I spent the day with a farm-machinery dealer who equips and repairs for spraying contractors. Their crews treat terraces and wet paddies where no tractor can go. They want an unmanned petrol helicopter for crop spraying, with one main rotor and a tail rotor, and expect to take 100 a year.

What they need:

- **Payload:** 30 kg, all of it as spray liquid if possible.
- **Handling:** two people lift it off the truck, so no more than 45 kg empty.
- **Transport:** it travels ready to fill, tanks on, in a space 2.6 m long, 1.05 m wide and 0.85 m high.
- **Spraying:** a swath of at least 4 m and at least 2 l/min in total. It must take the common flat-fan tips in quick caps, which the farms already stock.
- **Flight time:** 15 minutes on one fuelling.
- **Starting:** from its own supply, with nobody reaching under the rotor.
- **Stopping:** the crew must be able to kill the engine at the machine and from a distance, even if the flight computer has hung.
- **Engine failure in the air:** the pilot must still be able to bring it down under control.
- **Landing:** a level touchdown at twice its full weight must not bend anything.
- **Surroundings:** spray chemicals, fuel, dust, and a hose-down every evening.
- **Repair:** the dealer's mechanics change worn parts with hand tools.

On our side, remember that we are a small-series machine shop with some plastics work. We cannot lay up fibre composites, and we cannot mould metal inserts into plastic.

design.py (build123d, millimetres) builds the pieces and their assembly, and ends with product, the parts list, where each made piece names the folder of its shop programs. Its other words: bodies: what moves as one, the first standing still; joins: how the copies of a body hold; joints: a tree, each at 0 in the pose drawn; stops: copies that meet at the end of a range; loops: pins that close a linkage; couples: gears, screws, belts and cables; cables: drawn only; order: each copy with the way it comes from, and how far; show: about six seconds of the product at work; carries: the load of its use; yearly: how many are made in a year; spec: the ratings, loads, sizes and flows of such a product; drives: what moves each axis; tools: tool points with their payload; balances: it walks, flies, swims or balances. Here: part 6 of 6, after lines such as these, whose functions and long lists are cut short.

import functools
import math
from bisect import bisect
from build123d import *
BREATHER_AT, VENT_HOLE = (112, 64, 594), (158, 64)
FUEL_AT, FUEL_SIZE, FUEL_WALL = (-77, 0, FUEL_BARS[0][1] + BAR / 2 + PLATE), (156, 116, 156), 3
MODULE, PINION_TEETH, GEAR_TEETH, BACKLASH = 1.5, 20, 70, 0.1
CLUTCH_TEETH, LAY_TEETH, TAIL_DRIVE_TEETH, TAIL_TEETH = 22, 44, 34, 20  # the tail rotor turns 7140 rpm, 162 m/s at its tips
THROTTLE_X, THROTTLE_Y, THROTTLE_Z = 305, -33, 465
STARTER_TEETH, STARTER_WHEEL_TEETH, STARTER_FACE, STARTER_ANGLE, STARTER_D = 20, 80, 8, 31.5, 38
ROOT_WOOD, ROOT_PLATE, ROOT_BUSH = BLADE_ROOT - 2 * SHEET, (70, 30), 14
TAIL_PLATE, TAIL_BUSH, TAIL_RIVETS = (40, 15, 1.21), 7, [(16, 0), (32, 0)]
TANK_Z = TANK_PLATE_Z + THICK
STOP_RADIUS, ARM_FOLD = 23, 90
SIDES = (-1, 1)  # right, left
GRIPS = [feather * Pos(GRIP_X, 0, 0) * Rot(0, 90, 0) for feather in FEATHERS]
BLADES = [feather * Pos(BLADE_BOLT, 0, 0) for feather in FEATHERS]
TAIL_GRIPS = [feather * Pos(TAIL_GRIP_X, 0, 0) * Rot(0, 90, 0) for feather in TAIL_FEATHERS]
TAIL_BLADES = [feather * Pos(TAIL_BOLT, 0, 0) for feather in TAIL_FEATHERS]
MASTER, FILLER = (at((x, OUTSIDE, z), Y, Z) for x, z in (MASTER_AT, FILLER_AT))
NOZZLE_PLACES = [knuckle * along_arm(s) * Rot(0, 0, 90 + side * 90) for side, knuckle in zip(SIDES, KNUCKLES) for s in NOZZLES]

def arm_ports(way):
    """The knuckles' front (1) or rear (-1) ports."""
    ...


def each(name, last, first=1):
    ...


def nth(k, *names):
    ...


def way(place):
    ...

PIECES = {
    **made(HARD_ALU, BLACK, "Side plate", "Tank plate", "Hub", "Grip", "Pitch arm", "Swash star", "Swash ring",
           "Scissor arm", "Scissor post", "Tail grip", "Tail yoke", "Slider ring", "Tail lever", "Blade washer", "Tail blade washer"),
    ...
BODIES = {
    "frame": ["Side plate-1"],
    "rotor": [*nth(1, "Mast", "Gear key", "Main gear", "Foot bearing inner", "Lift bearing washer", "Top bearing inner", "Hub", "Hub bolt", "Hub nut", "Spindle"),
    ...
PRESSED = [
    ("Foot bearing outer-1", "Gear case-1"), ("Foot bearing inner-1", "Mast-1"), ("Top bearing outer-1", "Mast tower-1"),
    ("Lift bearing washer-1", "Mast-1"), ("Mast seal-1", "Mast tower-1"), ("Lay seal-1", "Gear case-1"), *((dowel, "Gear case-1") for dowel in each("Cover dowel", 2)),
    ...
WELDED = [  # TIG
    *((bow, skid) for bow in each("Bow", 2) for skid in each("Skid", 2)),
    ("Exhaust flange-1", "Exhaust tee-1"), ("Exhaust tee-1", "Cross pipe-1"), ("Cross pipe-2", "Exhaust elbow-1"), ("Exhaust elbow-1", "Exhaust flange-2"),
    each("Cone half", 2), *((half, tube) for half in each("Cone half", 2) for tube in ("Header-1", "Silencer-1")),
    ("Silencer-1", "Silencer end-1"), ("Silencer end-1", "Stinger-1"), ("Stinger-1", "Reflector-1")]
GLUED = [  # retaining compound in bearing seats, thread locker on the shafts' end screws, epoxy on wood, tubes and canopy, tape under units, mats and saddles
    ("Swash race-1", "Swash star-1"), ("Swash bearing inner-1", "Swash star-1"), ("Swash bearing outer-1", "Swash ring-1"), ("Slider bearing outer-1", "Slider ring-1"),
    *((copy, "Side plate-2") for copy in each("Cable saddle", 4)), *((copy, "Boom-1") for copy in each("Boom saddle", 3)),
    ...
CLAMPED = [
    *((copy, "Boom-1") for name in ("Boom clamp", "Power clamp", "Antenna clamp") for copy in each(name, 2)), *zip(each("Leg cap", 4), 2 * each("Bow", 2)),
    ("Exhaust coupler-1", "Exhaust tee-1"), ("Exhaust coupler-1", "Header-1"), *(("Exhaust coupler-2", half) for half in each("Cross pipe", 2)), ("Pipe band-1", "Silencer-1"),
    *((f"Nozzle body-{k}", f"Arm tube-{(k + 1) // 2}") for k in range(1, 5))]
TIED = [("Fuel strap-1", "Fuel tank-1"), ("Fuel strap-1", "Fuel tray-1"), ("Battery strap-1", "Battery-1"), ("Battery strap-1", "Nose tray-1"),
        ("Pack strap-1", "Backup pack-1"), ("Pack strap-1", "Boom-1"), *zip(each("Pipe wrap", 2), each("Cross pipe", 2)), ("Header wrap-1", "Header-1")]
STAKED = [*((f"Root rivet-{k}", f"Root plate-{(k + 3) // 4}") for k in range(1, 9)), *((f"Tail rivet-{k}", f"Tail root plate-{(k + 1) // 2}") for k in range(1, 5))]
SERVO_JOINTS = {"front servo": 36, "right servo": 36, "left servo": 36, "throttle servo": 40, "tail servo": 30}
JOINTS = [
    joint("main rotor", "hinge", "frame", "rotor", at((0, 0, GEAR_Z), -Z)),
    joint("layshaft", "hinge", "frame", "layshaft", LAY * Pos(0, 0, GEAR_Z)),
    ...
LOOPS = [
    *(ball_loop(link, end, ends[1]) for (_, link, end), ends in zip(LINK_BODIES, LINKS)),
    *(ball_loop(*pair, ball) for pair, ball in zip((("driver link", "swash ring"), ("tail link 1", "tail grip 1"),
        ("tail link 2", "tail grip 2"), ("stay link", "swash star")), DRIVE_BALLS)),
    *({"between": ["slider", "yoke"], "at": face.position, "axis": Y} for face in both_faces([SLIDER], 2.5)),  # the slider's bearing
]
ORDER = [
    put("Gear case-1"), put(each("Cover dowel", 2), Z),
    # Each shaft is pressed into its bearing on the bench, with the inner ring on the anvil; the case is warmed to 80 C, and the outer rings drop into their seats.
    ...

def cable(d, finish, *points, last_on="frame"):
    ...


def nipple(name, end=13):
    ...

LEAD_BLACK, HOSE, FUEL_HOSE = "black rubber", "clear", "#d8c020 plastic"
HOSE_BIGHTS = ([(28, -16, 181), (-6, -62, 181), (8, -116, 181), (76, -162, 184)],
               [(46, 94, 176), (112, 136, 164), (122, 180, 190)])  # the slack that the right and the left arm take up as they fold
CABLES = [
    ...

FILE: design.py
    # fuel: pick-up to the tank's floor, vent to its roof, filler line, feed to the carburettor, vent to the trap
    cable(6, FUEL_HOSE, *nipple("feed", -18), (-108, -5, 395), (-88, -2, 340), (FUEL_AT[0], 0, FUEL_AT[2] + FUEL_WALL + 2)),
    cable(5, FUEL_HOSE, *nipple("vent", -18), (-112, 6, 424), (-108, 6, FUEL_AT[2] + FUEL_SIZE[2] - FUEL_WALL - 3)),
    cable(6, FUEL_HOSE, *nipple("fill"), (-200, 0, 390), (-218, 4, 340), (-234, 20, 309), (FILLER * Pos(0, 0, -26)).position),
    cable(6, FUEL_HOSE, *nipple("feed"), (-190, -28, 430), (-160, -45, 452), (0, -45, 452),
          (50, -54, 400), *((x, -57.5, 362) for x in (120, 170, 215, 255)), (284, -54, 385), (284, -46, 430), (282, -34, 460), (280, -17, THROTTLE_Z)),
    cable(5, FUEL_HOSE, *nipple("vent"), (-190, 30, 436), (-170, 64, 460), (-120, 86, 475),
          (20, 88, 520), (100, 80, 556), (144, 68, 570), (*VENT_HOLE, 584), (*VENT_HOLE, 598),
          (150, 64, 610), (140, 64, 612)),
    cable(10, HOSE, (0, -184, 242.3), (-2, -168, 240), (-22, -115, 210), (-35, -60, 184), (-35, -10, 181), (-35, 12, 181)),
    cable(10, HOSE, (0, 184, 242.3), (-2, 168, 240), (-20, 128, 210), (-34, 88, 183), (-35, 68, 181)),
    cable(10, HOSE, (-15, 40, 165), (35, 40, 165), (88, 12, 175), (102, -45, 204), (103, -75, 209), (103, -95, 209)),
    cable(10, HOSE, (125, -95, 209), (125, -70, 210), (124, -10, 216), (100, 36, 211), (63, 40, 209)),
    *(cable(8, HOSE, (35, 40 + side * 26, 181), *bight, (102, side * 215, 216),
            *((port * Pos(-x, 0, 11)).position for x in (45, 20)), last_on=arm)
      for side, bight, port, arm in zip(SIDES, HOSE_BIGHTS, arm_ports(1), ("right arm", "left arm"))),
]

product = {
    "name": "Petrol crop-spraying helicopter",
    "yearly": 100,
    "pieces": PIECES,
    "bodies": BODIES,
    "joins": [[*copies, kind] for pairs, kind in ((PRESSED, "press"), (WELDED, "weld"), (GLUED, "glue"), (CLAMPED, "clamp"), (TIED, "tie"),
                                                  (STAKED, "stake")) for copies in pairs],
    "joints": JOINTS,
    "loops": LOOPS,
    "stops": [{"joint": fold, "at": angle, "between": [f"Stop pin-{k}", "Tank plate-1"]} for k, fold in ((1, "right fold"), (2, "left fold")) for angle in (0, ARM_FOLD)],
    "couples": [
        {"follows": "layshaft", "drive": "main rotor", "ratio": GEAR_TEETH / PINION_TEETH, "between": ["Pinion-1", "Main gear-1"]},
        {"follows": "starter wheel", "drive": "starter", "ratio": STARTER_TEETH / STARTER_WHEEL_TEETH, "between": ["Starter wheel-1", "Starter pinion-1"]},
        {"follows": "crank", "drive": "layshaft", "between": ["Clutch pulley-1", "Lay pulley-1"], "belt": "Main belt-1"},
        {"follows": "tail rotor", "drive": "layshaft", "ratio": TAIL_DRIVE_TEETH / TAIL_TEETH, "between": ["Tail pulley-1", "Tail drive pulley-1"], "belt": "Tail belt-1"},
    ],
    "drives": [
        # 13.6 N m at 8400 rpm and 16 at the peak, through 7 to 1 at 95 %
        {"joint": "main rotor", "by": ["Engine-1", "Crankshaft-1"], "rated": 90, "peak": 106, "speed": 7200},
        # through 4 to 1, 29 N m on the crank, against 23 N m of compression
        {"joint": "starter", "by": ["Starter stator-1", "Starter rotor-1"], "rated": 3, "peak": 7.3, "speed": 5000},
        *({"joint": name, "by": nth(k, "Servo case", "Servo horn"), "rated": 2, "peak": 6, "speed": 550} for k, name in enumerate(SERVO_JOINTS, 1)),
    ],
    # 30 kg is the rating of the airframe; these two tanks hold 15 litres
    "tools": [{"on": "Tank plate-1", "at": (0, 0, TANK_Z), "payload_kg": 30}],

    "carries": [{"on": each("Tank", 2), "newtons": 300}],
    "balances": True,
    "cables": CABLES,
    "order": ORDER,
    "show": [
        {"move": {"starter": 720, "throttle servo": 35, "main rotor": 180}, "seconds": 1.2},
        {"move": {"front servo": -13, "right servo": 13, "left servo": -13, "tail servo": 25, "main rotor": 540}, "seconds": 1.6, "steady": True},
        {"move": {"front servo": 8, "right servo": 18, "left servo": -18, "tail servo": -25, "main rotor": 900}, "seconds": 1.6, "steady": True},
        {"move": {"front servo": 0, "right servo": 0, "left servo": 0, "tail servo": 0, "throttle servo": 0, "main rotor": 1260}, "seconds": 1.6, "steady": True},
    ],
    "spec": {
        "grams": 33000,
        "volts": 12.8,
        "loads": [{"on": "Grip-1", "newtons": 8100, "way": way(GRIPS[0]), "at": BLADES[0].position},
                  {"on": "Blade spar-1", "newtons": 8100, "way": way(GRIPS[0]), "at": (BLADES[0] * Pos(ROOT_PLATE[0], 0, 0)).position},
                  {"on": "Tail grip-1", "newtons": 2050, "way": way(TAIL_GRIPS[0]), "at": TAIL_BLADES[0].position},
                  {"on": "Tail blade-1", "newtons": 1350, "way": way(TAIL_GRIPS[0]), "at": (TAIL_BLADES[0] * Pos(TAIL_PLATE[0], 0, 0)).position}],
        "flows": [{"of": "water", "bar": 3, "in": (port * Pos(-18, 0, 11)).position, "out": (nozzle * Pos(0, 0, -58)).position, "bore": 4}
                  for port, nozzle in zip(arm_ports(1), NOZZLE_PLACES[1::2])],
    },
}
